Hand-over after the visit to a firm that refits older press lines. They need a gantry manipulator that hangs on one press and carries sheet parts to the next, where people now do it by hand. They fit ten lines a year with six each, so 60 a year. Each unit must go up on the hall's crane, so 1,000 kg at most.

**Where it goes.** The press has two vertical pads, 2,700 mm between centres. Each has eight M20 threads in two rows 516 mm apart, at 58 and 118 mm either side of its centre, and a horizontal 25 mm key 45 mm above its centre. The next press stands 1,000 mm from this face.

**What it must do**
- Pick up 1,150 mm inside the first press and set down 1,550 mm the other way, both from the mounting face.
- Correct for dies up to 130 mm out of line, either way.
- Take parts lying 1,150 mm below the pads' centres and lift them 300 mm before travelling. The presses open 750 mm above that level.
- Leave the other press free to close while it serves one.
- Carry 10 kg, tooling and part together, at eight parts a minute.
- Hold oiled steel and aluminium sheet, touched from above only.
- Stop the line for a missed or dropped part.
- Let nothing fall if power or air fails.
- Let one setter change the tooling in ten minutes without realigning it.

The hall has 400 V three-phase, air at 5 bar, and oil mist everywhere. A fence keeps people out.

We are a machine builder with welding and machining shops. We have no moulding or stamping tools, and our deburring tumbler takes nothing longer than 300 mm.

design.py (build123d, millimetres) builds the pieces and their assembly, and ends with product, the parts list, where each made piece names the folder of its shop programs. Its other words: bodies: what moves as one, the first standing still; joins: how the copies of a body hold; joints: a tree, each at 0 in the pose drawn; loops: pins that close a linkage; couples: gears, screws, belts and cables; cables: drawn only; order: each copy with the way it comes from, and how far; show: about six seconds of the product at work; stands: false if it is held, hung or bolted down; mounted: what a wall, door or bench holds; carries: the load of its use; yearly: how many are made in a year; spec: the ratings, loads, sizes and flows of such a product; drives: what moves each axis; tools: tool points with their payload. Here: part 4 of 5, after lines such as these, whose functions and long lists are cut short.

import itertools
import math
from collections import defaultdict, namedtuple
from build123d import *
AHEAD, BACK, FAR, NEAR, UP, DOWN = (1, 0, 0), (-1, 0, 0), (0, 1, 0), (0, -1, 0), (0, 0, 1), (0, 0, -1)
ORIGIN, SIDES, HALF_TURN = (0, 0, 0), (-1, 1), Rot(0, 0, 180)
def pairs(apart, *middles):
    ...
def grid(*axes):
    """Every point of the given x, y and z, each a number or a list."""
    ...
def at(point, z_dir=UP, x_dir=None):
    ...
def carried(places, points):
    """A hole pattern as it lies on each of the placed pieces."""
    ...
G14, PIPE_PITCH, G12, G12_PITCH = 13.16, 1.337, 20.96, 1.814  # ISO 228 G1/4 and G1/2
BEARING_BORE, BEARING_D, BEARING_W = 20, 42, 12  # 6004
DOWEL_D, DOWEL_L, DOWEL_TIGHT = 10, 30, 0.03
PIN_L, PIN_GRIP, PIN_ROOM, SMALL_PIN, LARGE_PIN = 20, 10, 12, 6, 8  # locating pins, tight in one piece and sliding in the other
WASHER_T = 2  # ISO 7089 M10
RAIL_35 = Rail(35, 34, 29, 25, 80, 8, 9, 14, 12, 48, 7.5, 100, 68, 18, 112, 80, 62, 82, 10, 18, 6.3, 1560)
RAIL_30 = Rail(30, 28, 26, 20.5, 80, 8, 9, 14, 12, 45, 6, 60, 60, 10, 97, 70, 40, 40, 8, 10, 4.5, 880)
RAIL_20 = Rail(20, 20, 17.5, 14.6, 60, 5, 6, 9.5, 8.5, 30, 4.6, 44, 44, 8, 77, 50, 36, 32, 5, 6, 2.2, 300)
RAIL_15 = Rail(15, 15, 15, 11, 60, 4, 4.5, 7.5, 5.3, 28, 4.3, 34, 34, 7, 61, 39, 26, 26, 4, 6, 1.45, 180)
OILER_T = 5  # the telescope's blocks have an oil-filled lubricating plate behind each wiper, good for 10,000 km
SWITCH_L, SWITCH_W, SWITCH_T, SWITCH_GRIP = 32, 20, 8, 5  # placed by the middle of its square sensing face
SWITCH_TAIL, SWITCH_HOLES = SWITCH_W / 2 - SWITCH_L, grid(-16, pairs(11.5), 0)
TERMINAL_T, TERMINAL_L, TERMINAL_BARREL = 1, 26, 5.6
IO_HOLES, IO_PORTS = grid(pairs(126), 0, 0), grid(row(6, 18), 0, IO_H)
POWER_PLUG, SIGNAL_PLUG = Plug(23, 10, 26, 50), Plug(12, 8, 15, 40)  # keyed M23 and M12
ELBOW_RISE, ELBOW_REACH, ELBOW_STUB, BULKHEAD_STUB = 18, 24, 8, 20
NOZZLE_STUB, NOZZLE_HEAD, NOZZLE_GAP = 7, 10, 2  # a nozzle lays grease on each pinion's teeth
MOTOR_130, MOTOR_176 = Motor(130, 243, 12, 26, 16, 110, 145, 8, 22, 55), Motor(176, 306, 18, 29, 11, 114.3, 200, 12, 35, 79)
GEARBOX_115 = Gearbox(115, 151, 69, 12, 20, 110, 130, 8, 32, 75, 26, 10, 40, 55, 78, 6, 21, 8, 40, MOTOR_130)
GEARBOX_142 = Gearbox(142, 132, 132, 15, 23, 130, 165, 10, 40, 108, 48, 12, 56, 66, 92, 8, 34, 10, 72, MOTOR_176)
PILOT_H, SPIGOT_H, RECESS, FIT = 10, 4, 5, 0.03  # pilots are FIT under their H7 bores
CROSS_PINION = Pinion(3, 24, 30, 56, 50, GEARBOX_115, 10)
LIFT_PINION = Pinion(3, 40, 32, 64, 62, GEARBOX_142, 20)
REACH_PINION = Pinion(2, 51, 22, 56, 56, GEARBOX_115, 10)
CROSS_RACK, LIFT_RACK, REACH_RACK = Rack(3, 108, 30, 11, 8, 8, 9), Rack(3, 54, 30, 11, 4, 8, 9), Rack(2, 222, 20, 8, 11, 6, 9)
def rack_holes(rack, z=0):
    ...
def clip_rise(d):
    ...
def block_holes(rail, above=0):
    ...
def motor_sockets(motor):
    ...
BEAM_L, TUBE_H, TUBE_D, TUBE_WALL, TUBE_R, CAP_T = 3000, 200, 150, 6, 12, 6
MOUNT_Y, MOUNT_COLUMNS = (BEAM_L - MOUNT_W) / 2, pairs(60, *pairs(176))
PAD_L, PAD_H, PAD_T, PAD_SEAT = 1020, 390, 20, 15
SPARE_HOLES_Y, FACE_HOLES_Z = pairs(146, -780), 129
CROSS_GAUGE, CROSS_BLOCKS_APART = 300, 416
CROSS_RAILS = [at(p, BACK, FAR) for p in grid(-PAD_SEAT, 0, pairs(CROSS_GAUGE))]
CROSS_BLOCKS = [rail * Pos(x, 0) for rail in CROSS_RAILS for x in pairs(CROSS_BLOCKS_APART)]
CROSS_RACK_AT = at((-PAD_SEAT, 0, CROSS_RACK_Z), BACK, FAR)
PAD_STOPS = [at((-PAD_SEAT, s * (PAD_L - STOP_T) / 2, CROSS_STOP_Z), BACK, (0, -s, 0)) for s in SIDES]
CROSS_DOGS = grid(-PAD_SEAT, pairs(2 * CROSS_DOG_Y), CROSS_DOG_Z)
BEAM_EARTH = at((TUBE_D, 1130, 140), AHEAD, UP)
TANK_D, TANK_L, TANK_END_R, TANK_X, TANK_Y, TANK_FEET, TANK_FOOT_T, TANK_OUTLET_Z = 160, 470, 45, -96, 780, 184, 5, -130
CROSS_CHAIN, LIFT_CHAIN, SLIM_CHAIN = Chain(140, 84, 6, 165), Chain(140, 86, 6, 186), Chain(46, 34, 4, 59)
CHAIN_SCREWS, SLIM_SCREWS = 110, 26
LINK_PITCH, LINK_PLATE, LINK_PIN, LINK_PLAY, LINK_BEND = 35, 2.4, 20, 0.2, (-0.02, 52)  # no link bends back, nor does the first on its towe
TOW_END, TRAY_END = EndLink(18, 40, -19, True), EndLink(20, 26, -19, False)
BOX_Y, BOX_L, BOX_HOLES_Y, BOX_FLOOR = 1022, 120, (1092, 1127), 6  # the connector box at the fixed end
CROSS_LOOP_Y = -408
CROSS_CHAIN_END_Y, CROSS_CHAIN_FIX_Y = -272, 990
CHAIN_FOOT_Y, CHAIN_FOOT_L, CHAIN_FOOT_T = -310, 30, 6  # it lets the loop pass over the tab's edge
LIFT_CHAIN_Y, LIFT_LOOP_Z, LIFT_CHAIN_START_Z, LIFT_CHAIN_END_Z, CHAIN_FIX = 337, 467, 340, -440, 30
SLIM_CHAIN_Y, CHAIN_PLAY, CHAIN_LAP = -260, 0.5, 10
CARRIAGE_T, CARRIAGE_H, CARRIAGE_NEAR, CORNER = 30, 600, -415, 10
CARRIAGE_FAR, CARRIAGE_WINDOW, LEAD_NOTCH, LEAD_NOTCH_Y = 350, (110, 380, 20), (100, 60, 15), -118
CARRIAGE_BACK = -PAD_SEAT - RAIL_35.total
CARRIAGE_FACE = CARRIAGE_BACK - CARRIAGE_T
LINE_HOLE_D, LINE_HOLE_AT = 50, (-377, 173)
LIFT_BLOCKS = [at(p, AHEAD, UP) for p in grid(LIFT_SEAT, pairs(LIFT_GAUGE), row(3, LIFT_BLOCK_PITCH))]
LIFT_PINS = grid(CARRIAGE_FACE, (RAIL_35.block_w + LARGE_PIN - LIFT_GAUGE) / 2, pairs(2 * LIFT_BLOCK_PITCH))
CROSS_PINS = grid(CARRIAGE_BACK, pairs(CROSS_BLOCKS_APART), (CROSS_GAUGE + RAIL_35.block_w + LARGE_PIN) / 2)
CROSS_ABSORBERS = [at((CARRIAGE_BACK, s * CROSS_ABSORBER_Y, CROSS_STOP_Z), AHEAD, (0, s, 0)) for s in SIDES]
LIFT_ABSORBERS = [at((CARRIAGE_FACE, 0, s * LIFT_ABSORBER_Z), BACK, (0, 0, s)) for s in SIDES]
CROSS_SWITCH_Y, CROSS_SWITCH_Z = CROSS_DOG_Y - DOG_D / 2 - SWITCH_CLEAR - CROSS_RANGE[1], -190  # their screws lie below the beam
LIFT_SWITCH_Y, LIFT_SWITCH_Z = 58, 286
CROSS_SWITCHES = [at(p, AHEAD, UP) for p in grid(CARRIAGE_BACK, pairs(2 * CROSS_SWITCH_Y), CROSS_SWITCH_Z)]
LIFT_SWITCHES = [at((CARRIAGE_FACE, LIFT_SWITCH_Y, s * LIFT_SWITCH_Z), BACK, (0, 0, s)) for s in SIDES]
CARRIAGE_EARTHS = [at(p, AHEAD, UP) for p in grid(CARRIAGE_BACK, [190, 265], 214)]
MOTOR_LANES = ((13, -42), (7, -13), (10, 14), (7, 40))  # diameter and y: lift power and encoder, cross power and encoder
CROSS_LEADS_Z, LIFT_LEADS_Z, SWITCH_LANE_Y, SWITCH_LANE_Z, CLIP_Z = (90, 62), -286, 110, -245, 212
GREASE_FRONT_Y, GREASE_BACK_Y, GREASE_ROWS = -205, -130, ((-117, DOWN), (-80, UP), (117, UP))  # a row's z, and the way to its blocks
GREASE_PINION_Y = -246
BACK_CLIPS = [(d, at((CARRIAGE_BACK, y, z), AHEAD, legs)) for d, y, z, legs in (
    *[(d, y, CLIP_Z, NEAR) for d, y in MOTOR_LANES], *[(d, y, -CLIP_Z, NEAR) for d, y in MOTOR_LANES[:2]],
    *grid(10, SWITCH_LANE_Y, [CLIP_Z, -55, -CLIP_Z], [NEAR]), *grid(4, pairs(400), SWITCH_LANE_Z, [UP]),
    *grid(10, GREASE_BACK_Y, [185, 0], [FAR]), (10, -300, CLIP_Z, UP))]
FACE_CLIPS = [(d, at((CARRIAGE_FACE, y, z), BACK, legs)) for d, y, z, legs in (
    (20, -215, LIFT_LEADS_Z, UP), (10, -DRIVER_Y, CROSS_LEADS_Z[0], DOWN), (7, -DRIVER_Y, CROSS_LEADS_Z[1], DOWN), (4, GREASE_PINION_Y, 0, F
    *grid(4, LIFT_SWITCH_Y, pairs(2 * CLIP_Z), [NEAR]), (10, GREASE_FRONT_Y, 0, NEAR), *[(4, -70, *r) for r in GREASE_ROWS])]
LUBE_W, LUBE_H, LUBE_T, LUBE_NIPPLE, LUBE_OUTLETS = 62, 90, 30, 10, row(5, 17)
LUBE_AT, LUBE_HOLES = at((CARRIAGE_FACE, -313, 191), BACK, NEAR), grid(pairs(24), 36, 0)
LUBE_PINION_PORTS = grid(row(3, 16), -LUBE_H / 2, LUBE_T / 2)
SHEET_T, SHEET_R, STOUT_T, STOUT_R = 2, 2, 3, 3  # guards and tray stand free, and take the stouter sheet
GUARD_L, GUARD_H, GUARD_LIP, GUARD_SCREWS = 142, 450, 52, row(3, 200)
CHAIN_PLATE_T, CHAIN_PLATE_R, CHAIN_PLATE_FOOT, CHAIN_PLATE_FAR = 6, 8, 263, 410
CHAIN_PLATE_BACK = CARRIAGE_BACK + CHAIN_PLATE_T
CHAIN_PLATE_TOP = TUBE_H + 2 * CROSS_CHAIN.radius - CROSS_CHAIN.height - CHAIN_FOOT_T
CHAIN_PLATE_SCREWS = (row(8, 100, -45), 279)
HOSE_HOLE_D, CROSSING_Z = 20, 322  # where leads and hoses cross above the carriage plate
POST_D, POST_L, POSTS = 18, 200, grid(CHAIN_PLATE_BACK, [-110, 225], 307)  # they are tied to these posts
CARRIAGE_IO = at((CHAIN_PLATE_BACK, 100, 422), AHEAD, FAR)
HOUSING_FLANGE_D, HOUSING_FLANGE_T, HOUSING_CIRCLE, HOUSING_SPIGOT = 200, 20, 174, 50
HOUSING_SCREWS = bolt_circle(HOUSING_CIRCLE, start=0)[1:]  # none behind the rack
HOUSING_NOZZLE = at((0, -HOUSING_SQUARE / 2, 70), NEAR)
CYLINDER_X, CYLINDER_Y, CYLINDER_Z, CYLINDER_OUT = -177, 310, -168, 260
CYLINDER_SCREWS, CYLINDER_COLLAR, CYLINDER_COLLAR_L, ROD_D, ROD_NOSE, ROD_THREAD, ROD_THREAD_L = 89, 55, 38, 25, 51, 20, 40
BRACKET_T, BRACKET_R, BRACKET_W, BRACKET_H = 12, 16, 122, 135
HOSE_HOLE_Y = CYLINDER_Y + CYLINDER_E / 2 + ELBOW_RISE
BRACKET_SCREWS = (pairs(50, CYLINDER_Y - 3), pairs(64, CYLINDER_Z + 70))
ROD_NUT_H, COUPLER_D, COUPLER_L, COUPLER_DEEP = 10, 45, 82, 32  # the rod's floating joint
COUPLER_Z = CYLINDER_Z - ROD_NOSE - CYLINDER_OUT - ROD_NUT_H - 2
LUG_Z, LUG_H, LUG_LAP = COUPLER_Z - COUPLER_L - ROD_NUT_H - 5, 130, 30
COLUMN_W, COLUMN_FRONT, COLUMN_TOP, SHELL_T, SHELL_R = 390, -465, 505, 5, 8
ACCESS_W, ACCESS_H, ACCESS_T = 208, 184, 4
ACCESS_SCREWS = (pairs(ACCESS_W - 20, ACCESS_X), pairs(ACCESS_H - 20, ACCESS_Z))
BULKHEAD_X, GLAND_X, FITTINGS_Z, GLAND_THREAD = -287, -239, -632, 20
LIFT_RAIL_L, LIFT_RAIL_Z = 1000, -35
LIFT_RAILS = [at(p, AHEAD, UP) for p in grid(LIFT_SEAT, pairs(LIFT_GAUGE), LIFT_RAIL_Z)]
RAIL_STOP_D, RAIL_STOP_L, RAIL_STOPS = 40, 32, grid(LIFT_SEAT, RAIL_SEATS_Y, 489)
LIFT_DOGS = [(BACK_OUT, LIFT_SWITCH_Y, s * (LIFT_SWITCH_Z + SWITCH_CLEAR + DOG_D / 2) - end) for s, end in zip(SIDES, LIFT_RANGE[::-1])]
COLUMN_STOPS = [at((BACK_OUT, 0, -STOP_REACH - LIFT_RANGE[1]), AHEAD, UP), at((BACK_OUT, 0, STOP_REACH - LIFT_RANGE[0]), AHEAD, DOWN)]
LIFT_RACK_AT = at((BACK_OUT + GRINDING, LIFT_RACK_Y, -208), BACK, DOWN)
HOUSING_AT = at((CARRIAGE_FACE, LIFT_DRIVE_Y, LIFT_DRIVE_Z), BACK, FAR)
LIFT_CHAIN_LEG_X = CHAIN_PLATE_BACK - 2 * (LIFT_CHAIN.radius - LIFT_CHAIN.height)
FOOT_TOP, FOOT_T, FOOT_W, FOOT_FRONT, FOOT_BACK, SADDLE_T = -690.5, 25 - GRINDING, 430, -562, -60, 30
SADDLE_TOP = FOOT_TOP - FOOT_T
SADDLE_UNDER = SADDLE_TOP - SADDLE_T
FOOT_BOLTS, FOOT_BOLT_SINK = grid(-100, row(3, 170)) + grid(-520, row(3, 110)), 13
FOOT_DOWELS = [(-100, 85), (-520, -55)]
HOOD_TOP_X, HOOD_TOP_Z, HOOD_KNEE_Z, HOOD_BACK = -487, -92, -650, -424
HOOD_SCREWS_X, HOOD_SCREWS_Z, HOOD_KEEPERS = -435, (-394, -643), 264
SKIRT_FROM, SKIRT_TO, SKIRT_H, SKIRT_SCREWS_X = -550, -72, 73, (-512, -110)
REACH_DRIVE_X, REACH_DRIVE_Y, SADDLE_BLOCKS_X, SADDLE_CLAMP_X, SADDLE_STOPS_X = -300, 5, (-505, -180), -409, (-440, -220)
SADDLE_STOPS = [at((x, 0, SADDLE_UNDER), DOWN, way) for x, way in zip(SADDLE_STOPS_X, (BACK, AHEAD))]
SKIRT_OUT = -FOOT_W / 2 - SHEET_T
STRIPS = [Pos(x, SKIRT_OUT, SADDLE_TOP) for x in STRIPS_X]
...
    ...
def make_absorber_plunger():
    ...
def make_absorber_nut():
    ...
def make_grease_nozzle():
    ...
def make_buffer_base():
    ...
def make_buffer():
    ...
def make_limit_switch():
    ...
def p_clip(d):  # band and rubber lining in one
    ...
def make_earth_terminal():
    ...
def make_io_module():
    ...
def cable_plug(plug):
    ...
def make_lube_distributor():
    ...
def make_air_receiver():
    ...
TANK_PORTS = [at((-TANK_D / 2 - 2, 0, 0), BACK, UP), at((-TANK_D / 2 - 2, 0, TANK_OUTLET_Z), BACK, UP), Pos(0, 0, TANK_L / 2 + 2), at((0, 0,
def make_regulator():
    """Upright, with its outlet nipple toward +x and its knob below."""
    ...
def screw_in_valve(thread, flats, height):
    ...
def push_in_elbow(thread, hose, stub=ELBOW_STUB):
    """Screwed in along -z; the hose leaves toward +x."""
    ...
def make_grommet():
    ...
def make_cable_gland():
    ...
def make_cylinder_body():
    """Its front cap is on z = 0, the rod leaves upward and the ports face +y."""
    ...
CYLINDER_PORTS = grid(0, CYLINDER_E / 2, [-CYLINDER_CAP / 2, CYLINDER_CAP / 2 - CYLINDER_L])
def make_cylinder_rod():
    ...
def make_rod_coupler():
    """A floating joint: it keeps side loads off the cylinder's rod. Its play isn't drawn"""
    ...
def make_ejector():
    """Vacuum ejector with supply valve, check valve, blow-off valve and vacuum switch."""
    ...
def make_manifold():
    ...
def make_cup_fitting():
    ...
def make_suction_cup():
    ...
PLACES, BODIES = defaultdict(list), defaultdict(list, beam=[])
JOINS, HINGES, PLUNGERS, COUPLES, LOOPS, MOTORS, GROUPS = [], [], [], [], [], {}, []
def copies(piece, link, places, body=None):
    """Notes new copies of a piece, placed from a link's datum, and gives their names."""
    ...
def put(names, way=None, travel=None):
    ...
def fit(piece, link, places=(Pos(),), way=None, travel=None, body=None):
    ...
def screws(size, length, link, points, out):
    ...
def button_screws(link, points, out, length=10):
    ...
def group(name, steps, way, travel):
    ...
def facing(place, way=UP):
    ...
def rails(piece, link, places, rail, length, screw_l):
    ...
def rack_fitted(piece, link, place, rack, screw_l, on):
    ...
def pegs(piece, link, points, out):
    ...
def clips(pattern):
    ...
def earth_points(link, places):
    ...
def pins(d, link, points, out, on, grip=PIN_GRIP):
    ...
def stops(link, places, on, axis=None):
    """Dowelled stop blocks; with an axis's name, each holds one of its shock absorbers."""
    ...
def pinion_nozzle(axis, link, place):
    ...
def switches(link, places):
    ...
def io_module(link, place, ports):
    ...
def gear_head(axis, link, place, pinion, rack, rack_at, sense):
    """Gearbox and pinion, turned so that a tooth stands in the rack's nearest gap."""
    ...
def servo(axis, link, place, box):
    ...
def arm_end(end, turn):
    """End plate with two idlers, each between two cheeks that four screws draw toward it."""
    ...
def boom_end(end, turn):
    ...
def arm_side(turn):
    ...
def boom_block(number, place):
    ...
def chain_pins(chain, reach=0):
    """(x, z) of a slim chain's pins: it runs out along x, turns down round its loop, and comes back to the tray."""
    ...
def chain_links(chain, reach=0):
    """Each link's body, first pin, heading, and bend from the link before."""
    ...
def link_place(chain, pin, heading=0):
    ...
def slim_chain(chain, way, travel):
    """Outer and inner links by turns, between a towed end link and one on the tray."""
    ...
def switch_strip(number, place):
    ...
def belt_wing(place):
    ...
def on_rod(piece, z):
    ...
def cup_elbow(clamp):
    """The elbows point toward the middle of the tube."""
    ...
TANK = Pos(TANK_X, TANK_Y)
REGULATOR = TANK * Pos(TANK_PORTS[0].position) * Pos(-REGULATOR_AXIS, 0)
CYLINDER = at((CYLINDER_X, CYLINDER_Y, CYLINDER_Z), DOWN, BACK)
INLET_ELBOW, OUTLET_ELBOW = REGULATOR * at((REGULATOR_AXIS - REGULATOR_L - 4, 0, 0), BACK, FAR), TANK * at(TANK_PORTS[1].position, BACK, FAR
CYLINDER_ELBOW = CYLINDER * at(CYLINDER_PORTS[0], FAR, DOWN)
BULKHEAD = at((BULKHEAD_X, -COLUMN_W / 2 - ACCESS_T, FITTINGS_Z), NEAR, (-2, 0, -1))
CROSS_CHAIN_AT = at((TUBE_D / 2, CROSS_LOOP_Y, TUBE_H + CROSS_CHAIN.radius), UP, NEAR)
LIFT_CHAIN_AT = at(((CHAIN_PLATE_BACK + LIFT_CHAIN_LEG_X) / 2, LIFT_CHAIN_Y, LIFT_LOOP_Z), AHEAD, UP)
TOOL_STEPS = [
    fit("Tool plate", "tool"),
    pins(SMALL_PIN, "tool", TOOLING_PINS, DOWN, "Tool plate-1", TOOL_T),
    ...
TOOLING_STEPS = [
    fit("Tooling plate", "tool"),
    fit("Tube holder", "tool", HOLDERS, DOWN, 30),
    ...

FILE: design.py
BOOM_STEPS = [
    fit("Boom", "boom"),
    *rails("Tool rail", "boom", TOOL_RAILS, RAIL_15, TOOL_RAIL_L, 16),
    fit("Block 15", "tool", TOOL_BLOCKS, AHEAD, 320),
    *boom_end("front", Pos()),
    *boom_end("rear", HALF_TURN),
    *[step for k, place in enumerate(CARRIERS, 1) for step in boom_block(k, place)],
    *[step for place in WINGS for step in belt_wing(place)],
    fit("Wing clamp", "boom", WING_CLAMPS, UP, 30),  # they lie loose until the arm's belts have been threaded under them
    fit("Boom clamp", "arm", [Pos(DECK_CLAMP_X, 0, BOOM_Z + CLAMP_LAND - ARM_Z)], UP, 30),
    fit("Boom clamp", "tool", [at((TOOL_CLAMP_X, 0, BOOM_Z - CLAMP_LAND - TOOL_Z), DOWN, AHEAD)], DOWN, 40),
    {**fit("Boom belt", "boom", [Pos(0, -BOOM_BELT_W / 2)]), "in_place": "threaded"},
    fit("Tool pad", "tool", [at((TOOL_CLAMP_X, 0, 0), DOWN, AHEAD)], DOWN, 30),
    group("tool carriage", TOOL_STEPS, DOWN, 60),
    screws(4, 12, "tool", carried(TOOL_BLOCKS, block_holes(RAIL_15, TOOL_T - TOOL_SINK)), DOWN),
    screws(5, 35, "tool", carried([Pos(TOOL_CLAMP_X, 0)], clamp_holes(BOOM_BELT_W, FLUSH_SINK - TOOL_T)), DOWN),
    fit("Deck pad", "arm", [Pos(DECK_CLAMP_X, 0, DECK_UNDER)], UP, 30),
]
ARM_STEPS = [
    *arm_side(Pos()),
    pins(SMALL_PIN, "arm", DECK_PINS, UP, "Arm beam-1"),
    group("right arm beam", arm_side(HALF_TURN), NEAR, 100),
    fit("Deck", "arm", way=UP, travel=40),
    screws(6, 20, "arm", grid(DECK_SCREWS[0], DECK_SCREWS[1][1], DECK_TOP), UP),
    group("reach rack", [fit("Reach rack", "arm", [REACH_RACK_AT]), pins(SMALL_PIN, "arm", REACH_RACK_PINS, DOWN, "Reach rack-1")], UP, 60),
    screws(REACH_RACK.screw, 20, "arm", carried([REACH_RACK_AT], rack_holes(REACH_RACK, REACH_RACK.size - REACH_RACK.sink)), UP),
    fit("Belt guide", "arm", [Pos(0, y, DECK_TOP + GUIDE_H / 2) for y in pairs(GUIDES_APART)], UP, 40),
    screws(6, 12, "arm", grid(GUIDE_SCREWS, pairs(GUIDES_APART), DECK_TOP + GUIDE_WALL), UP),
    *stops("arm", DECK_ABSORBERS, "Deck-1", "reach"),
    *rails("Arm rail", "arm", ARM_RAILS, RAIL_30, ARM_RAIL_L, 30),
    fit("Switch flag", "arm", FLAGS, NEAR, 20),
    button_screws("arm", carried([flag * Pos(0, 0, FLAG_T) for flag in FLAGS], FLAG_HOLES), NEAR),
    fit("Block 30", "column", SADDLE_BLOCKS, BACK, 620),
    group("boom", BOOM_STEPS, AHEAD, 1100),
    screws(6, 20, "arm", grid(DECK_SCREWS[0], DECK_SCREWS[1][0], DECK_TOP), UP),  # each with the boom's blocks run up beside it
    screws(5, 25, "arm", carried([Pos(DECK_CLAMP_X, 0)], clamp_holes(BOOM_BELT_W, DECK_TOP - FLUSH_SINK)), UP),
    *arm_end("front", Pos()),
    *arm_end("rear", HALF_TURN),
    {**fit("Arm belt", "arm", [Pos(0, y - ARM_BELT_W / 2, ARM_IDLER_Z) for y in pairs(BELTS_APART)]), "in_place": "threaded"},
    fit("Screw M5x16", "boom", [Pos(p) for p in carried(WING_CLAMPS, clamp_holes(ARM_BELT_W, -CLAMP_T))], UP, 90),
    *[{**fit("Saddle clamp", "column", [Pos(SADDLE_CLAMP_X, s * BELTS_APART / 2, ARM_Z + ARM_IDLER_Z + CLAMP_LAND)]),
       "path": [(0, -s * BELTS_APART / 2, 0), (0, 0, 60)]} for s in SIDES],
    fit("Saddle pad", "column", [Pos(SADDLE_CLAMP_X, y, SADDLE_UNDER) for y in pairs(BELTS_APART)], UP, 30),
    group("saddle", [
        fit("Saddle", "column"),
        fit(f"Dowel {DOWEL_D}x{DOWEL_L}", "column", [Pos(*p, SADDLE_TOP - 20) for p in FOOT_DOWELS], UP, 30),
        *stops("column", SADDLE_STOPS, "Saddle-1"),
        *pinion_nozzle("reach", "column", REACH_NOZZLE_HOLDER)], UP, 80),
    screws(8, 30, "column", carried(SADDLE_BLOCKS, block_holes(RAIL_30, SADDLE_T - 8.5)), UP),
    screws(5, 40, "column", carried([Pos(SADDLE_CLAMP_X, y, SADDLE_TOP - SADDLE_CLAMP_SINK) for y in pairs(BELTS_APART)], clamp_holes(ARM_BELT_W)), UP),
    *gear_head("reach", "column", REACH_DRIVE, REACH_PINION, REACH_RACK, Pos(ARM_X, 0, ARM_Z) * REACH_RACK_AT, 1),
    *servo("reach", "column", REACH_DRIVE, GEARBOX_115),
    *[step for y, s in ((0, -1), (FOOT_W + SHEET_T, 1)) for step in (
        fit("Skirt", "column", [Pos(0, y)], (0, s, 0), 30),
        button_screws("column", grid(SKIRT_SCREWS_X, -s * SKIRT_OUT, SADDLE_TOP - SADDLE_T / 2), (0, s, 0)))],
    *[step for k, place in enumerate(STRIPS, 1) for step in switch_strip(k, place)],
    fit("Chain shelf", "column", way=NEAR, travel=30),
    screws(5, 16, "column", grid(pairs(SLIM_SCREWS, CHAIN_SHELF_X), SKIRT_OUT - CHAIN_SHELF_T, CHAIN_SHELF_SCREWS_Z), NEAR),
    fit("Tray", "arm", way=NEAR, travel=120),
    button_screws("arm", grid(TRAY_SCREWS_X, -ARM_W / 2 - STOUT_T, TRAY_SCREWS_Z), NEAR),
    *slim_chain(TOOL_CHAIN, AHEAD, 520),
    *slim_chain(ARM_CHAIN, UP, 150),
]
CARRIAGE_STEPS = [
    fit("Carriage plate", "carriage"),
    pins(LARGE_PIN, "carriage", LIFT_PINS, BACK, "Carriage plate-1"),
    pins(LARGE_PIN, "carriage", CROSS_PINS, AHEAD, "Carriage plate-1"),
    *stops("carriage", CROSS_ABSORBERS, "Carriage plate-1", "cross"),
    *stops("carriage", LIFT_ABSORBERS, "Carriage plate-1", "lift"),
    *pinion_nozzle("cross", "carriage", CROSS_NOZZLE_HOLDER),
    *switches("carriage", CROSS_SWITCHES),
    *switches("carriage", LIFT_SWITCHES),
    *clips(BACK_CLIPS),
    *clips(FACE_CLIPS),
    *earth_points("carriage", CARRIAGE_EARTHS),
    group("chain plate", [
        fit("Chain plate", "carriage"),
        fit("Tie post", "carriage", [at(p, AHEAD) for p in POSTS], AHEAD, 30),
        screws(8, 20, "carriage", carried([Pos(-CHAIN_PLATE_T, 0)], POSTS), BACK)], AHEAD, 60),
    screws(8, 20, "carriage", grid(CHAIN_PLATE_BACK, *CHAIN_PLATE_SCREWS), AHEAD),
    fit("Grommet", "carriage", [at((CARRIAGE_BACK + CHAIN_PLATE_T / 2, HOSE_HOLE_Y, CROSSING_Z), AHEAD)], AHEAD, 20),
    *io_module("carriage", CARRIAGE_IO, IO_PORTS),
]
COLUMN_STEPS = [
    fit("Column back", "column"),
    fit("Column shell", "column", way=BACK, travel=60),
    fit("Column foot", "column", way=DOWN, travel=60),
    fit("Rack bar", "column", [LIFT_RACK_AT], AHEAD, 60),
    fit("Rod lug", "column", way=AHEAD, travel=120),
    fit("Chain arm", "column", way=FAR, travel=60),
    *rails("Lift rail", "column", LIFT_RAILS, RAIL_35, LIFT_RAIL_L, 25),
    fit("Block 35", "carriage", LIFT_BLOCKS, UP, 780),
    *pegs("Rail stop", "column", RAIL_STOPS, AHEAD),
    *stops("column", COLUMN_STOPS, "Column back-1"),
    *pegs("Switch dog", "column", LIFT_DOGS, AHEAD),
    *io_module("column", COLUMN_IO, IO_PORTS[:3] + IO_PORTS[5:]),
    *earth_points("column", [COLUMN_EARTH]),
    # With the column lying on its front, the carriage is lowered onto the blocks, which their rails keep in line as they are screwed tight.
    group("carriage", CARRIAGE_STEPS, AHEAD, 120),
    screws(10, 35, "carriage", carried(LIFT_BLOCKS, block_holes(RAIL_35, CARRIAGE_T - 11)), AHEAD),
]
BALANCER_STEPS = [
    put(copies("Balance cylinder", "carriage", [CYLINDER]) + copies("Balance rod", "column", [CYLINDER * Pos(0, 0, CYLINDER_OUT)])),
    on_rod("Rod nut", COUPLER_Z),
    on_rod("Rod coupler", COUPLER_Z),
    on_rod("Rod nut", LUG_Z),
]
STEPS = [
    fit("Lower tube", "beam"),
    fit("Upper tube", "beam", way=UP, travel=60),
    *[fit("Beam cap", "beam", [Pos(TUBE_D / 2, s * (BEAM_L - CAP_T) / 2)], (0, s, 0), 30) for s in SIDES],
    fit("Mounting plate", "beam", [Pos(TUBE_D, s * MOUNT_Y) for s in SIDES], AHEAD, 40),
    *[fit("Gusset", "beam", [at((TUBE_D, y, s * TUBE_H), (0, 0, s), AHEAD) for y in pairs(2 * MOUNT_Y)], (0, 0, s), 120) for s in SIDES],
    fit("Rail pad", "beam", way=BACK, travel=40),
    *rails("Cross rail", "beam", CROSS_RAILS, RAIL_35, PAD_L, 30),
    *rack_fitted("Cross rack", "beam", CROSS_RACK_AT, CROSS_RACK, 35, "Rail pad-1"),
    fit("Block 35", "carriage", CROSS_BLOCKS, NEAR, 800),
    *stops("beam", PAD_STOPS, "Rail pad-1"),
    *pegs("Switch dog", "beam", CROSS_DOGS, BACK),
    group("column and carriage", COLUMN_STEPS, BACK, 260),  # slung through the column's open top and front window
    fit("Screw M10x35", "carriage", [at(p, BACK) for p in carried(CROSS_BLOCKS, block_holes(RAIL_35, CARRIAGE_T - 11))], BACK, 120),
    *rack_fitted("Lift rack", "column", LIFT_RACK_AT, LIFT_RACK, 30, "Rack bar-1"),
    *gear_head("cross", "carriage", CROSS_DRIVE, CROSS_PINION, CROSS_RACK, CROSS_RACK_AT, 1),
    *servo("cross", "carriage", CROSS_DRIVE, GEARBOX_115),
    {**fit("Pinion housing", "carriage", [HOUSING_AT]), "path": [(-RECESS, 0, 0), (0, -240, 0)]},
    fit("Washer", "carriage", [HOUSING_AT * Pos(p) * Pos(0, 0, HOUSING_FLANGE_T) for p in HOUSING_SCREWS], BACK, 20),
    screws(10, 40, "carriage", carried([HOUSING_AT * Pos(0, 0, HOUSING_FLANGE_T + WASHER_T)], HOUSING_SCREWS), BACK),
    fit("Grease nozzle", "carriage", [HOUSING_AT * HOUSING_NOZZLE], UP, 10),
    fit("Lube distributor", "carriage", [LUBE_AT], BACK, 60),
    screws(5, 40, "carriage", carried([LUBE_AT * Pos(0, 0, LUBE_T)], LUBE_HOLES), BACK),
    fit("Cylinder bracket", "carriage", way=BACK, travel=80),
    screws(10, 35, "carriage", grid(CARRIAGE_FACE - BRACKET_T, *BRACKET_SCREWS), BACK),
    group("balancer", BALANCER_STEPS, UP, 620),
    screws(10, 25, "carriage", carried([CYLINDER], grid(pairs(CYLINDER_SCREWS), pairs(CYLINDER_SCREWS), BRACKET_T)), DOWN),
    fit("Cylinder elbow", "carriage", [CYLINDER_ELBOW], FAR, 20),
    fit("Silencer", "carriage", [CYLINDER * at(CYLINDER_PORTS[1], FAR)], FAR, 20),
    on_rod("Rod nut", LUG_Z - BRACKET_T - ROD_NUT_H),
    *gear_head("lift", "carriage", LIFT_DRIVE, LIFT_PINION, LIFT_RACK, LIFT_RACK_AT, 1),
    *servo("lift", "carriage", LIFT_DRIVE, GEARBOX_142),
    group("arm", ARM_STEPS, DOWN, 460),
    *[{**fit("Screw M12x40", "column", [Pos(*p, FOOT_TOP - FOOT_BOLT_SINK) for p in bolts]), "path": [(0, 0, 60), (s * 150, 0, 0)]}
      for s, bolts in zip(SIDES, (FOOT_BOLTS[3:], FOOT_BOLTS[:3]))],
    group("tooling", TOOLING_STEPS, DOWN, 40),
    fit("Screw M6x20", "tool", [at(p, DOWN) for p in grid(*TOOLING_SCREWS, TOOLING_UNDER)], DOWN, 130),
    *[step for y, s in ((CARRIAGE_NEAR, -1), (CARRIAGE_FAR, 1)) for step in (
        fit("Guard", "carriage", [at((CARRIAGE_BACK, y, 0), (0, 0, s), AHEAD)], (0, s, 0), 200),
        button_screws("carriage", grid(CARRIAGE_BACK - CARRIAGE_T / 2, y + s * STOUT_T, GUARD_SCREWS), (0, s, 0)))],
    fit("Connector box", "beam", [Pos(TUBE_D / 2, BOX_Y, TUBE_H)], UP, 100),
    screws(6, 12, "beam", grid(pairs(CHAIN_SCREWS, TUBE_D / 2), BOX_HOLES_Y, TUBE_H + BOX_FLOOR), UP),
    *earth_points("beam", [BEAM_EARTH]),
    put(copies("Cross chain run", "beam", [CROSS_CHAIN_AT]) + copies("Cross chain loop", "carriage", [CROSS_CHAIN_AT]), AHEAD, 180),
    screws(6, 12, "beam", grid(pairs(CHAIN_SCREWS, TUBE_D / 2), CROSS_CHAIN_FIX_Y, TUBE_H + CROSS_CHAIN.wall), UP),
    screws(6, 20, "carriage", grid(pairs(CHAIN_SCREWS, TUBE_D / 2), CHAIN_FOOT_Y, CHAIN_PLATE_TOP + CHAIN_FOOT_T + CROSS_CHAIN.wall), UP),
    put(copies("Lift chain loop", "carriage", [LIFT_CHAIN_AT]) + copies("Lift chain run", "column", [LIFT_CHAIN_AT]), FAR, 160),
    screws(6, 12, "carriage", grid(CHAIN_PLATE_BACK + LIFT_CHAIN.wall, pairs(CHAIN_SCREWS, LIFT_CHAIN_Y), LIFT_CHAIN_START_Z + CHAIN_FIX), AHEAD),
    screws(6, 12, "column", grid(LIFT_CHAIN_LEG_X - LIFT_CHAIN.wall, pairs(CHAIN_SCREWS, LIFT_CHAIN_Y), LIFT_CHAIN_END_Z + CHAIN_FIX), BACK),
    fit("Air receiver", "beam", [TANK], BACK, 100),
    screws(6, 12, "beam", grid(-TANK_FOOT_T, pairs(TANK_FEET, TANK_Y), pairs(2 * FACE_HOLES_Z)), BACK),
    fit("Relief valve", "beam", [TANK * TANK_PORTS[2]], UP, 20),
    fit("Drain valve", "beam", [TANK * TANK_PORTS[3]], DOWN, 20),
    fit("Regulator", "beam", [REGULATOR], BACK, 20),
    fit("Elbow 12", "beam", [INLET_ELBOW, OUTLET_ELBOW], BACK, 12),
    fit("Access plate", "column", way=NEAR, travel=20),
    button_screws("column", grid(ACCESS_SCREWS[0], -COLUMN_W / 2 - ACCESS_T, ACCESS_SCREWS[1]), NEAR),
    fit("Bulkhead elbow", "column", [BULKHEAD], NEAR, 30),
    fit("Cable gland", "column", [at((GLAND_X, -COLUMN_W / 2 - ACCESS_T, FITTINGS_Z), NEAR)], NEAR, 20),
    fit("Hood", "column", way=BACK, travel=160),
    *[button_screws("column", grid(HOOD_SCREWS_X, s * (COLUMN_W / 2 + SHEET_T), HOOD_SCREWS_Z), (0, s, 0)) for s in SIDES],
    button_screws("column", grid(COLUMN_FRONT, pairs(HOOD_KEEPERS), HOOD_TOP_Z + 5), BACK),
]

# MAG fillet and flare welds
JOINS += [[a, b, "weld"] for a, others in {
    "Lower tube-1": ["Upper tube-1", "Beam cap-1", "Beam cap-2", "Mounting plate-1", "Mounting plate-2", "Gusset-1", "Gusset-2", "Rail pad-1"],
    "Upper tube-1": ["Beam cap-1", "Beam cap-2", "Mounting plate-1", "Mounting plate-2", "Gusset-3", "Gusset-4", "Rail pad-1"],
    "Mounting plate-1": ["Gusset-1", "Gusset-3"], "Mounting plate-2": ["Gusset-2", "Gusset-4"],
    "Column back-1": ["Column shell-1", "Column foot-1", "Rack bar-1", "Rod lug-1"],
    "Column shell-1": ["Column foot-1", "Chain arm-1"]}.items() for b in others]
JOINS += [[f"Dowel {DOWEL_D}x{DOWEL_L}-{k}", "Saddle-1", "press"] for k in (1, 2)]
JOINS += [[f"Tube holder-{k + 1}", f"Tool tube-{k // 2 + 1}", "clamp"] for k in range(len(HOLDERS))]

# ---- Leads and hoses, from the middle of the beam's face
LEAD, HOSE, EARTH, BEND_RADIUS = "black rubber", "#9c9c9c plastic", "#8cb41e plastic", 3.2  # the radius in diameters
CROSS_RUN_Z, CROSS_RUN_R, MOUTH_Y, HANG_Z = TUBE_H + CROSS_CHAIN.radius, 103, CROSS_CHAIN_END_Y + 44, 380
WINDOW_X, WINDOW_TOP, DIVE_Z, PAST_RACK_Y = CARRIAGE_BACK - 8, CARRIAGE_WINDOW[1] / 2, 235, -249
BUNDLE = grid(pairs(4), pairs(4))  # four thin lines in one clip
ROUND_MOTOR_X, RISER_X = -400, -45


def lead(d, finish, *way):
    """A lead through corners (x, y, z) or (x, y, z, radius); a link's name stands before the corners that it carries."""
    corners = []
    for item in way:
        if isinstance(item, str):
            link = item
        else:
            corners.append((link, (BEAM * Pos(item[:3])).position, item[3] if len(item) > 3 else BEND_RADIUS * d))
    runs = [(b[1] - a[1]).normalized() for a, b in zip(corners, corners[1:])]
    through = []
    for (link, point, radius), before, after in zip(corners, [runs[0], *runs], [*runs, runs[-1]]):
        back = radius * math.tan(math.radians(before.get_angle(after)) / 2)
        for spot, run in ((point - before * back, before), (point + after * back, after)):
            if not through or (spot - Vector(through[-1][1])).length > 0.5:
                through.append([link, [round(v, 2) for v in spot], [round(v, 4) for v in run]])
    return {"d": d, "finish": finish, "through": through}


def over_beam(x, z):
    """From the connector box through the cross chain, and down to height z."""
    low, high, turn = CROSS_RUN_Z - CROSS_RUN_R, CROSS_RUN_Z + CROSS_RUN_R, CROSS_LOOP_Y - CROSS_RUN_R
    return "beam", (x, BOX_Y, low), (x, turn, low, CROSS_RUN_R), "carriage", (x, turn, high, CROSS_RUN_R), (x, MOUTH_Y, high), (x, MOUTH_Y, z)


def behind(d):
    """x of a lead in a clip on the carriage plate's back."""
    return CARRIAGE_BACK + clip_rise(d)


def before(d):
    return CARRIAGE_FACE - clip_rise(d)


def into_window(x, d, y):
    """Motor leads pass the cross rack and rails inside the carriage plate's window."""
    return *over_beam(x, HANG_Z), (x, y, HANG_Z), (behind(d), y, DIVE_Z), (behind(d), y, WINDOW_TOP), (WINDOW_X, y, WINDOW_TOP - 40)


def down_column(x, y, z):
    """From above the cross chain through the lift chain, and into the column's far window at height z."""
    r = LIFT_CHAIN.radius - LIFT_CHAIN.height / 2
    rear, top = CHAIN_PLATE_BACK + LIFT_CHAIN.height / 2, LIFT_LOOP_Z + r
    front = rear - 2 * r
    return (x, y, CROSSING_Z), (rear, y, CROSSING_Z), (rear, y, top, r), (front, y, top, r), "column", (front, y, z)

def along_arm(d, finish, start, turn_x, port_y, end_x):
    """From the given corners through both slim chains, and round to the ejector."""
    def links(chain, sense):
        places = [(body, BEAM * link_place(chain, pin, heading) * Pos(LINK_PITCH / 2, y - SLIM_CHAIN_Y)) for body, pin, heading, _ in chain_links(chain)]
        return [[body, [round(v, 2) for v in place.position], facing(place, (sense, 0, 0))] for body, place in places[::sense]]

    x, y, _ = start[-1]
    (shelf_x, _, top), (tow_x, _, bottom) = ARM_CHAIN.start.position, TOOL_CHAIN.start.position
    (upper_x, _, upper), (lower_x, _, lower) = (link_place(c, chain_pins(c)[-1]).position for c in (ARM_CHAIN, TOOL_CHAIN))
    window = (upper_x + lower_x) / 2
    port_x, port_y, port_z = (Pos(TOOL_X, 0, TOOL_Z) * EJECTOR_AT * Pos(EJECTOR_L / 2 + end_x, port_y, EJECTOR_PORT_Z)).position
    first, middle, last = (lead(d, finish, *way)["through"] for way in (
        (*start, (x, y, top), (shelf_x, y, top)),
        ("arm", (upper_x, y, upper), (window + 5, y, upper), (window - 5, y, lower), (lower_x, y, lower)),
        ("tool", (tow_x, y, bottom), (tow_x + TOW_END.length, y, bottom), *grid(TOOL_X + turn_x, [y, port_y], port_z), (port_x, port_y, port_z))))
    return {"d": d, "finish": finish, "through": first + links(ARM_CHAIN, 1) + middle + links(TOOL_CHAIN, -1) + last}


def to_motor(drive, box, plug, straight):
    """The last straight to a motor's plug."""
    socket = drive * Pos(0, 0, -box.length - box.adapter) * Pos(motor_sockets(box.motor)[plug is SIGNAL_PLUG])
    return carried([socket], grid(0, 0, [plug.length + straight, plug.length]))


def to_port(module, number, straight):
    return carried([module * Pos(IO_PORTS[number])], grid(0, 0, [SIGNAL_PLUG.length + straight, SIGNAL_PLUG.length]))


def to_elbow(elbow, straight):
    return carried([elbow], grid([ELBOW_REACH + straight, ELBOW_REACH], 0, ELBOW_RISE))


def to_switch(switch, straight):
    return carried([switch], grid([SWITCH_TAIL - straight, SWITCH_TAIL], 0, SWITCH_T / 2))


def to_terminal(terminal, straight):
    return carried([terminal], grid([TERMINAL_L + straight, TERMINAL_L], 0, TERMINAL_BARREL / 2))


def lift_motor_lead(x, lane, plug, dz):
    (d, y), z, (far, near) = lane, LIFT_LEADS_Z + dz, pairs(LEAD_NOTCH[0] - 40, LEAD_NOTCH_Y - 15)
    return lead(d, LEAD, *into_window(x, d, y), (WINDOW_X, y, 40 - WINDOW_TOP), (behind(d), y, -WINDOW_TOP), (behind(d), y, z), (behind(d), near, z),
                (before(20), far, z), *grid([before(20), -400], PAST_RACK_Y - 13, z), *to_motor(LIFT_DRIVE, GEARBOX_142, plug, 50))


def cross_motor_lead(x, lane, plug, z):
    d, y = lane
    return lead(d, LEAD, *into_window(x, d, y), (WINDOW_X, y, z), (before(d), y - 45, z), *grid([before(d), -200], PAST_RACK_Y, z), *to_motor(CROSS_DRIVE, GEARBOX_115, plug, 50))


def switch_lead(port, turn_z, *way):
    """From the carriage's I/O module down the bundle as far as turn_z, and on."""
    start, (dx, dy) = to_port(CARRIAGE_IO, port, 20)[::-1], BUNDLE[port - 1]
    return lead(4, LEAD, "carriage", *start, (*start[1][:2], HANG_Z), *grid(behind(10) + dx, SWITCH_LANE_Y + dy, [DIVE_Z, turn_z]), *way)


def lift_switch_lead(port, switch, side):
    x, y = CARRIAGE_FACE + 5, CARRIAGE_WINDOW[0] / 2 - 10
    return switch_lead(port, side * 8, *grid([behind(10), x], y, side * 8), (x, y, side * (WINDOW_TOP - 40)),
                       (before(4), y, side * (WINDOW_TOP - 22)), (before(4), LIFT_SWITCH_Y, side * (WINDOW_TOP + 5)), *to_switch(switch, 20))


def cross_switch_lead(port, switch, side):
    """Below the beam; the near one steps over the lift motor's leads."""
    step = [(behind(4), 50), (behind(32), 10), (behind(32), -65), (behind(4), -105)] if side < 0 else [(behind(4), SWITCH_LANE_Y + 40)]
    return switch_lead(port, SWITCH_LANE_Z, *[(*p, SWITCH_LANE_Z) for p in step], *to_switch(switch, CROSS_SWITCH_Z + SWITCH_TAIL - SWITCH_LANE_Z))


def reach_switch_lead(port, strip, side):
    x, y, z = SADDLE_LEAD_AT[0] + side * 2.5, SADDLE_LEAD_AT[1], SADDLE_UNDER - 8
    start, end = to_port(COLUMN_IO, port, 30)[::-1], to_switch(strip * STRIP_SWITCH, 0)[1]
    return lead(4, LEAD, "column", *start, (x, y, start[1][2]), (x, y, z), (*end[:2], z), end)


def cup_hose(clamp):
    """From the manifold over the tube, inboard of the tray, to a cup. The inner cups have the manifold's end ports, so that no hoses cross."""
    out, side, inner = facing(clamp, AHEAD)[0], math.copysign(1, clamp.position.Y), abs(clamp.position.Y) < CUP_INNER_Y + 1
    x, y, z = to_elbow(Pos(TOOL_X, 0, TOOL_Z) * cup_elbow(clamp), 0)[1]
    port, over = TOOL_X + MANIFOLD_X + out * MANIFOLD_PORTS_X[-1 if inner else -2], TOOL_Z + TOOLING_UNDER - MANIFOLD_PORT_Z
    turn = side * (72 if inner else 150)
    return lead(6, HOSE, "tool", (port, MANIFOLD_Y + side * MANIFOLD_W / 2, over), (port, turn, over), (x - out * 35, turn, over), (x, turn, z), (x, y, z))


def receiver_hose(elbow, straight, y, z):
    start = to_elbow(elbow, straight)[::-1]
    return lead(12, HOSE, "beam", *start, (RISER_X, *start[1][1:]), (RISER_X, start[1][1], z), (RISER_X, y, z), ((TUBE_D - CROSS_CHAIN.width) / 2, y, z))


def vacuum_hose():
    x, y, z = (Pos(TOOL_X, 0, TOOL_Z) * EJECTOR_AT * Pos(-EJECTOR_L / 2, EJECTOR_PORTS_Y[0], EJECTOR_PORT_Z)).position
    under = TOOL_Z + TOOLING_UNDER - MANIFOLD_PORT_Z
    return lead(8, HOSE, "tool", (x, y, z), (x - 40, y, z), (x - 40, y + 50, under), (x - 40, MANIFOLD_Y, under), (TOOL_X + MANIFOLD_X - MANIFOLD_L / 2, MANIFOLD_Y, under))


def grease_lines():
    """One line from the distributor to an end cap of each block on the carriage."""
    inner, outer = (carried([LUBE_AT], grid(s * (LUBE_W / 2 + LUBE_NIPPLE), LUBE_OUTLETS, LUBE_T / 2)) for s in SIDES)
    high, cap, (hole_y, hole_z) = CARRIAGE_FACE - LUBE_T / 2, RAIL_35.block_l / 2, LINE_HOLE_AT
    starts = [(outlet, *grid(high - 2 + dx, GREASE_FRONT_Y + dy, [outlet[2], 60]), (before(10) + dx, GREASE_FRONT_Y + dy, 25)) for outlet, (dx, dy) in zip(inner, BUNDLE)]
    starts += [(inner[-1], (high, GREASE_FRONT_Y + 12, inner[-1][2])), (outer[-1], *grid(high, hole_y, [outer[-1][2], 275]), (high, GREASE_FRONT_Y + 18, 275))]
    for k, (start, block) in enumerate(zip(starts, sorted((b.position for b in LIFT_BLOCKS), key=lambda p: p.Z))):
        row_z, (_, _, way) = GREASE_ROWS[k // 2]
        z = row_z + 6 * way * (block.Y < 0)
        yield lead(4, HOSE, "carriage", *start, (*start[-1][:2], z), *grid(before(4), [-150, block.Y], z), (before(10), block.Y, block.Z - way * cap))
    top, near, lane = CROSS_GAUGE / 2, CROSS_BLOCKS_APART / 2 - cap, CROSS_GAUGE / 2 - 32
    ends = ([(behind(20), -40, lane), (behind(24), near - 20, lane), *grid(behind(10), [near - 20, near], top)],
            [(behind(20), -40, -lane), (behind(24), near - 20, -lane), *grid(behind(10), [near - 20, near], -top)],
            [(behind(10), -near, -top)])
    for k, (outlet, (dx, dy), end) in enumerate(zip(outer, BUNDLE, (None, *ends))):
        x = behind(10) + dx
        through = outlet, *grid([high, x], hole_y - 4 * k, hole_z - 15 + 10 * k)
        onward = [(x, -335, CLIP_Z + dy), *grid(x, GREASE_BACK_Y + dy, [CLIP_Z + dy, end[0][2]]), *end] if end else grid(behind(10), [-320, -near - 2 * cap], top)
        yield lead(4, HOSE, "carriage", *through, *onward)


def pinion_grease_lines():
    """From the distributor's underside to the nozzle at each pinion; the reach pinion's line goes through the lift chain."""
    def to_nozzle(nozzle, straight):
        return carried([nozzle], grid(0, 0, [NOZZLE_HEAD + straight, NOZZLE_HEAD]))

    def through_plate(port, low, y, z):
        return port, (*port[:2], low), (port[0], y, low), *grid([port[0], behind(4)], y, z)

    lift, cross, reach = carried([LUBE_AT], LUBE_PINION_PORTS)
    (hole_y, hole_z), low, over, under = LINE_HOLE_AT, lift[2] - 16, behind(32), FITTINGS_Z - 16
    turn, end = to_nozzle(HOUSING_AT * HOUSING_NOZZLE, 40)
    yield lead(4, HOSE, "carriage", lift, (*lift[:2], low), *grid(before(4), GREASE_PINION_Y, [low, turn[2]]), turn, end)
    turn, end = to_nozzle(CROSS_NOZZLE_HOLDER * NOZZLE_AT, 45)
    yield lead(4, HOSE, "carriage", *through_plate(cross, low - 6, hole_y - 12, hole_z - 16), (behind(4), hole_y - 12, 94), (behind(4), turn[1], 94),
               (behind(4), *turn[1:]), turn, end)
    turn, end = to_nozzle(REACH_NOZZLE_HOLDER * NOZZLE_AT, REACH_NOZZLE_HOLDER.position.X - NOZZLE_HEAD - SADDLE_GREASE_AT[0])
    yield lead(4, HOSE, "carriage", *through_plate(reach, low, hole_y - 19, hole_z - 6), (behind(4), hole_y - 19, DIVE_Z), (over, hole_y + 40, CROSSING_Z),
               *down_column(over, 372, under), (-340, 170, under), (turn[0], 100, under), (*turn[:2], under), turn, end)


CABLES = [
    lift_motor_lead(22, MOTOR_LANES[0], POWER_PLUG, 3.5),
    lift_motor_lead(36, MOTOR_LANES[1], SIGNAL_PLUG, -6.5),
    cross_motor_lead(48, MOTOR_LANES[2], POWER_PLUG, CROSS_LEADS_Z[0]),
    cross_motor_lead(60, MOTOR_LANES[3], SIGNAL_PLUG, CROSS_LEADS_Z[1]),
    *[lead(d, LEAD, *over_beam(x, CROSSING_Z), *down_column(x, y, to_motor(REACH_DRIVE, GEARBOX_115, plug, drop)[0][2]), *to_motor(REACH_DRIVE, GEARBOX_115, plug, drop))
      for d, plug, x, y, drop in ((10, POWER_PLUG, 88, 310, 135), (7, SIGNAL_PLUG, 100, 330, 165))],
    lead(7, LEAD, *over_beam(74, CROSSING_Z), (*to_port(CARRIAGE_IO, 0, 65)[0][:2], CROSSING_Z), *to_port(CARRIAGE_IO, 0, 65)),
    lead(7, LEAD, "carriage", *to_port(CARRIAGE_IO, 5, 65)[::-1], (*to_port(CARRIAGE_IO, 5, 65)[0][:2], CROSSING_Z), *down_column(74, 290, -540),
         (-340, 170, -540), (ROUND_MOTOR_X, 100, -540), *to_port(COLUMN_IO, 5, 175)),
    *[lift_switch_lead(*terms) for terms in zip((1, 2), LIFT_SWITCHES, SIDES)],
    *[cross_switch_lead(*terms) for terms in zip((3, 4), CROSS_SWITCHES, SIDES)],
    *[reach_switch_lead(*terms) for terms in zip((2, 1), STRIPS, SIDES)],
    along_arm(5, LEAD, ("column", *to_port(COLUMN_IO, 0, 30)[::-1], *grid(GLAND_X, [-170, -270], FITTINGS_Z), (-385, -270, -660)), 86, EJECTOR_PORTS_Y[1], SIGNAL_PLUG.length),
    lead(5, EARTH, "beam", *grid([(TUBE_D + CROSS_CHAIN.width) / 2, TUBE_D + 25], BEAM_EARTH.position.Y, TUBE_H + 40), *to_terminal(BEAM_EARTH, 20)),
    lead(5, EARTH, *over_beam(134, HANG_Z), (134, CARRIAGE_EARTHS[0].position.Y, HANG_Z), (-15, CARRIAGE_EARTHS[0].position.Y, HANG_Z), *to_terminal(CARRIAGE_EARTHS[0], 4)),
    lead(5, EARTH, "carriage", *to_terminal(CARRIAGE_EARTHS[1], 4)[::-1], (-30, CARRIAGE_EARTHS[1].position.Y, 280), *down_column(0, 345, -560)[1:],
         (-300, COLUMN_EARTH.position.Y, -560), *to_terminal(COLUMN_EARTH, 34)),
    receiver_hose(INLET_ELBOW, 91, BOX_Y + 18, TUBE_H + 22),
    receiver_hose(OUTLET_ELBOW, 71, BOX_Y + 40, TUBE_H + 56),
    lead(12, HOSE, *over_beam(113, CROSSING_Z), *grid([113, CYLINDER_X], to_elbow(CYLINDER_ELBOW, 0)[1][1], CROSSING_Z), to_elbow(CYLINDER_ELBOW, 0)[1]),
    lead(8, HOSE, *over_beam(126, CROSSING_Z), *down_column(126, 360, FITTINGS_Z), (-340, 170, FITTINGS_Z), *grid(ROUND_MOTOR_X, [100, -130], FITTINGS_Z),
         *grid(BULKHEAD_X, [-130, BULKHEAD.position.Y + BULKHEAD_STUB], FITTINGS_Z)),
    along_arm(8, HOSE, ("column", *to_elbow(BULKHEAD, 14)[::-1], (-405, -250, -648)), 70, EJECTOR_PORTS_Y[0], 0),
    *grease_lines(),
    *pinion_grease_lines(),
    vacuum_hose(),
    *[cup_hose(clamp) for clamp in CUP_CLAMPS],
]


def placed(piece, shape):
    return [place * shape for place in PLACES[piece]]


if __name__ == "__main__":
    assembly = Compound(children=[
        *placed("Lower tube", make_lower_tube()),  # Lower tube
        *placed("Upper tube", make_upper_tube()),  # Upper tube
        *placed("Beam cap", make_beam_cap()),  # Beam cap
        *placed("Mounting plate", make_mounting_plate()),  # Mounting plate
        *placed("Gusset", make_gusset()),  # Gusset
        *placed("Rail pad", make_rail_pad()),  # Rail pad
        *placed("Column back", make_column_back()),  # Column back
        *placed("Column shell", make_column_shell()),  # Column shell
        *placed("Column foot", make_column_foot()),  # Column foot
        *placed("Rack bar", make_rack_bar()),  # Rack bar
        *placed("Rod lug", make_rod_lug()),  # Rod lug
        *placed("Chain arm", make_chain_arm()),  # Chain arm
        *placed("Cylinder bracket", make_cylinder_bracket()),  # Cylinder bracket
        *placed("Carriage plate", make_carriage_plate()),  # Carriage plate
        *placed("Stop block", make_stop_block()),  # Stop block
        *placed("Absorber block", make_absorber_block()),  # Absorber block
        *placed("Idler cheek", make_idler_cheek()),  # Idler cheek
        *placed("Chain plate", make_chain_plate()),  # Chain plate
        *placed("Access plate", make_access_plate()),  # Access plate
        *placed("Guard", make_guard()),  # Guard
        *placed("Hood", make_hood()),  # Hood
        *placed("Skirt", make_skirt()),  # Skirt
        *placed("Tray", make_tray()),  # Tray
        *placed("Chain shelf", make_chain_shelf()),  # Chain shelf
        *placed("Nozzle holder", make_nozzle_holder()),  # Nozzle holder
        *placed("Rail stop", make_rail_stop()),  # Rail stop
        *placed("Switch dog", make_switch_dog()),  # Switch dog
        *placed("Switch strip", make_switch_strip()),  # Switch strip
        *placed("Switch flag", make_switch_flag()),  # Switch flag
        *placed("Tie post", make_tie_post()),  # Tie post
        *placed("Tow bar", make_tow_bar()),  # Tow bar
        *placed("Saddle clamp", make_saddle_clamp()),  # Saddle clamp
        *placed("Wing clamp", make_wing_clamp()),  # Wing clamp
        *placed("Boom clamp", make_boom_clamp()),  # Boom clamp
        *placed("Cross pinion", make_cross_pinion()),  # Cross pinion
        *placed("Lift pinion", make_lift_pinion()),  # Lift pinion
        *placed("Reach pinion", make_reach_pinion()),  # Reach pinion
        *placed("Arm axle", make_arm_axle()),  # Arm axle
        *placed("Boom axle", make_boom_axle()),  # Boom axle
        *placed("Arm beam", make_arm_beam()),  # Arm beam
        *placed("Belt guide", make_belt_guide()),  # Belt guide
        *placed("Boom", make_boom()),  # Boom
        *placed("Tool tube", make_tool_tube()),  # Tool tube
        *placed("Pinion housing", make_pinion_housing()),  # Pinion housing
        *placed("Small adapter", make_small_adapter()),  # Small adapter
        *placed("Large adapter", make_large_adapter()),  # Large adapter
        *placed("Saddle", make_saddle()),  # Saddle
        *placed("Deck", make_deck()),  # Deck
        *placed("End plate", make_end_plate()),  # End plate
        *placed("Tension bar", make_tension_bar()),  # Tension bar
        *placed("Arm idler", make_arm_idler()),  # Arm idler
        *placed("Boom idler", make_boom_idler()),  # Boom idler
        *placed("Saddle pad", make_saddle_pad()),  # Saddle pad
        *placed("Deck pad", make_deck_pad()),  # Deck pad
        *placed("Tool pad", make_tool_pad()),  # Tool pad
        *placed("Block carrier", make_block_carrier()),  # Block carrier
        *placed("Belt wing", make_belt_wing()),  # Belt wing
        *placed("Left nose", make_left_nose()),  # Left nose
        *placed("Right nose", make_right_nose()),  # Right nose
        *placed("Tool plate", make_tool_plate()),  # Tool plate
        *placed("Striker bar", make_striker_bar()),  # Striker bar
        *placed("Tooling plate", make_tooling_plate()),  # Tooling plate
        *placed("Tube holder", make_tube_holder()),  # Tube holder
        *placed("Cup sleeve", make_cup_sleeve()),  # Cup sleeve
        *placed("Tow riser", make_tow_riser()),  # Tow riser
        *placed("Cup clamp", make_cup_clamp()),  # Cup clamp
        *placed("Cup stem", make_cup_stem()),  # Cup stem
        *placed("Cross rail", profile_rail(RAIL_35, PAD_L)),  # Cross rail
        *placed("Lift rail", profile_rail(RAIL_35, LIFT_RAIL_L)),  # Lift rail
        *placed("Arm rail", profile_rail(RAIL_30, ARM_RAIL_L)),  # Arm rail
        *placed("Boom rail", profile_rail(RAIL_20, BOOM_RAIL_L)),  # Boom rail
        *placed("Tool rail", profile_rail(RAIL_15, TOOL_RAIL_L)),  # Tool rail
        *placed("Block 35", rail_block(RAIL_35)),  # Block 35
        *placed("Block 30", rail_block(RAIL_30, OILER_T)),  # Block 30
        *placed("Block 20", rail_block(RAIL_20, OILER_T)),  # Block 20
        *placed("Block 15", rail_block(RAIL_15, OILER_T)),  # Block 15
        *placed("Cross rack", gear_rack(CROSS_RACK)),  # Cross rack
        *placed("Cross motor", motor_stator(MOTOR_130)),  # Cross motor
        *placed("Cross rotor", motor_rotor(MOTOR_130)),  # Cross rotor
        *placed("Lift rack", gear_rack(LIFT_RACK)),  # Lift rack
        *placed("Lift motor", motor_stator(MOTOR_176)),  # Lift motor
        *placed("Lift rotor", motor_rotor(MOTOR_176)),  # Lift rotor
        *placed("Reach rack", gear_rack(REACH_RACK, DOWEL_TIGHT)),  # Reach rack
        *placed("Reach motor", motor_stator(MOTOR_130)),  # Reach motor
        *placed("Reach rotor", motor_rotor(MOTOR_130)),  # Reach rotor
        *placed("Small gearbox case", gearbox_case(GEARBOX_115)),  # Small gearbox case
        *placed("Small gearbox output", gearbox_output(GEARBOX_115)),  # Small gearbox output
        *placed("Small gearbox input", gearbox_input(GEARBOX_115)),  # Small gearbox input
        *placed("Small key", parallel_key(GEARBOX_115)),  # Small key
        *placed("Large gearbox case", gearbox_case(GEARBOX_142)),  # Large gearbox case
        *placed("Large gearbox output", gearbox_output(GEARBOX_142)),  # Large gearbox output
        *placed("Large gearbox input", gearbox_input(GEARBOX_142)),  # Large gearbox input
        *placed("Large key", parallel_key(GEARBOX_142)),  # Large key
        *placed("Hub plug", make_hub_plug()),  # Hub plug
        *placed("Arm belt", timing_belt(ARM_BELT_W)),  # Arm belt
        *placed("Boom belt", timing_belt(BOOM_BELT_W)),  # Boom belt
        *placed("Bearing inner ring", plain_ring(BEARING_BORE, 28.4, BEARING_W)),  # Bearing inner ring
        *placed("Bearing outer ring", plain_ring(28.5, BEARING_D, BEARING_W)),  # Bearing outer ring
        *placed("Shim ring", plain_ring(BEARING_BORE + 0.1, 28, IDLER_PLAY)),  # Shim ring
        *placed("Cross chain run", make_cross_chain_run()),  # Cross chain run
        *placed("Cross chain loop", make_cross_chain_loop()),  # Cross chain loop
        *placed("Lift chain loop", make_lift_chain_loop()),  # Lift chain loop
        *placed("Lift chain run", make_lift_chain_run()),  # Lift chain run
        *placed("Outer link", make_outer_link()),  # Outer link
        *placed("Inner link", make_inner_link()),  # Inner link
        *placed("Tow link", end_link(TOW_END)),  # Tow link
        *placed("Tray link", end_link(TRAY_END)),  # Tray link
        *placed("Clip 4", p_clip(4)),  # Clip 4
        *placed("Clip 7", p_clip(7)),  # Clip 7
        *placed("Clip 10", p_clip(10)),  # Clip 10
        *placed("Clip 13", p_clip(13)),  # Clip 13
        *placed("Clip 20", p_clip(20)),  # Clip 20
        *placed("Earth terminal", make_earth_terminal()),  # Earth terminal
        *placed("Connector box", make_connector_box()),  # Connector box
        *placed("Absorber body", make_absorber_body()),  # Absorber body
        *placed("Absorber plunger", make_absorber_plunger()),  # Absorber plunger
        *placed("Absorber nut", make_absorber_nut()),  # Absorber nut
        *placed("Grease nozzle", make_grease_nozzle()),  # Grease nozzle
        *placed("Buffer base", make_buffer_base()),  # Buffer base
        *placed("Buffer", make_buffer()),  # Buffer
        *placed("Limit switch", make_limit_switch()),  # Limit switch
        *placed("IO module", make_io_module()),  # IO module
        *placed("Lube distributor", make_lube_distributor()),  # Lube distributor
        *placed("Air receiver", make_air_receiver()),  # Air receiver
        *placed("Regulator", make_regulator()),  # Regulator
        *placed("Grommet", make_grommet()),  # Grommet
        *placed("Cable gland", make_cable_gland()),  # Cable gland
        *placed("Ejector", make_ejector()),  # Ejector
        *placed("Cup fitting", make_cup_fitting()),  # Cup fitting
        *placed("Suction cup", make_suction_cup()),  # Suction cup
        *placed("Set screw", make_set_screw()),  # Set screw
        *placed("Dowel 6x20", dowel_pin(SMALL_PIN, PIN_L)),  # Dowel 6x20
        *placed("Dowel 8x20", dowel_pin(LARGE_PIN, PIN_L)),  # Dowel 8x20
        *placed("Dowel 8x40", dowel_pin(8, 40)),  # Dowel 8x40
        *placed("Dowel 10x30", dowel_pin(10, 30)),  # Dowel 10x30
        *placed("Vacuum manifold", make_manifold()),  # Vacuum manifold
        *placed("Balance cylinder", make_cylinder_body()),  # Balance cylinder
        *placed("Balance rod", make_cylinder_rod()),  # Balance rod
        *placed("Rod coupler", make_rod_coupler()),  # Rod coupler
        *placed("Power plug", cable_plug(POWER_PLUG)),  # Power plug
        *placed("Signal plug", cable_plug(SIGNAL_PLUG)),  # Signal plug
        *placed("Relief valve", screw_in_valve(G14, 30, 34)),  # Relief valve
        *placed("Drain valve", screw_in_valve(G14, 17, 10)),  # Drain valve
        *placed("Silencer", screw_in_valve(G12, 24, 14)),  # Silencer
        *placed("Elbow 6", push_in_elbow(G14, 6)),  # Elbow 6
        *placed("Elbow 12", push_in_elbow(G14, 12)),  # Elbow 12
        *placed("Cylinder elbow", push_in_elbow(G12, 12)),  # Cylinder elbow
        *placed("Bulkhead elbow", push_in_elbow(G14, 8, BULKHEAD_STUB)),  # Bulkhead elbow
        *placed("Washer", plain_ring(10.5, 20, WASHER_T)),  # Washer
        *placed("Lock nut", hex_nut(5, 8, 4.7)),  # Lock nut
        *placed("Rod nut", hex_nut(ROD_THREAD, 30, 10)),  # Rod nut
        *placed("Tray nut", make_tray_nut()),  # Tray nut
        *placed("Wing bolt", make_wing_bolt()),  # Wing bolt
        *placed("Button screw M5x10", button_screw(10)),  # Button screw M5x10
        *placed("Button screw M5x35", button_screw(35)),  # Button screw M5x35
        *placed("Screw M3x8", cap_screw(3, 8)),  # Screw M3x8
        *placed("Screw M4x12", cap_screw(4, 12)),  # Screw M4x12
        *placed("Screw M4x16", cap_screw(4, 16)),  # Screw M4x16
        *placed("Screw M4x20", cap_screw(4, 20)),  # Screw M4x20
        *placed("Screw M5x16", cap_screw(5, 16)),  # Screw M5x16
        *placed("Screw M5x20", cap_screw(5, 20)),  # Screw M5x20
        *placed("Screw M5x25", cap_screw(5, 25)),  # Screw M5x25
        *placed("Screw M5x35", cap_screw(5, 35)),  # Screw M5x35
        *placed("Screw M5x40", cap_screw(5, 40)),  # Screw M5x40
        *placed("Screw M6x12", cap_screw(6, 12)),  # Screw M6x12
        *placed("Screw M6x20", cap_screw(6, 20)),  # Screw M6x20
        *placed("Screw M6x45", cap_screw(6, 45)),  # Screw M6x45
        *placed("Screw M6x80", cap_screw(6, 80)),  # Screw M6x80
        *placed("Screw M8x20", cap_screw(8, 20)),  # Screw M8x20
        *placed("Screw M8x25", cap_screw(8, 25)),  # Screw M8x25
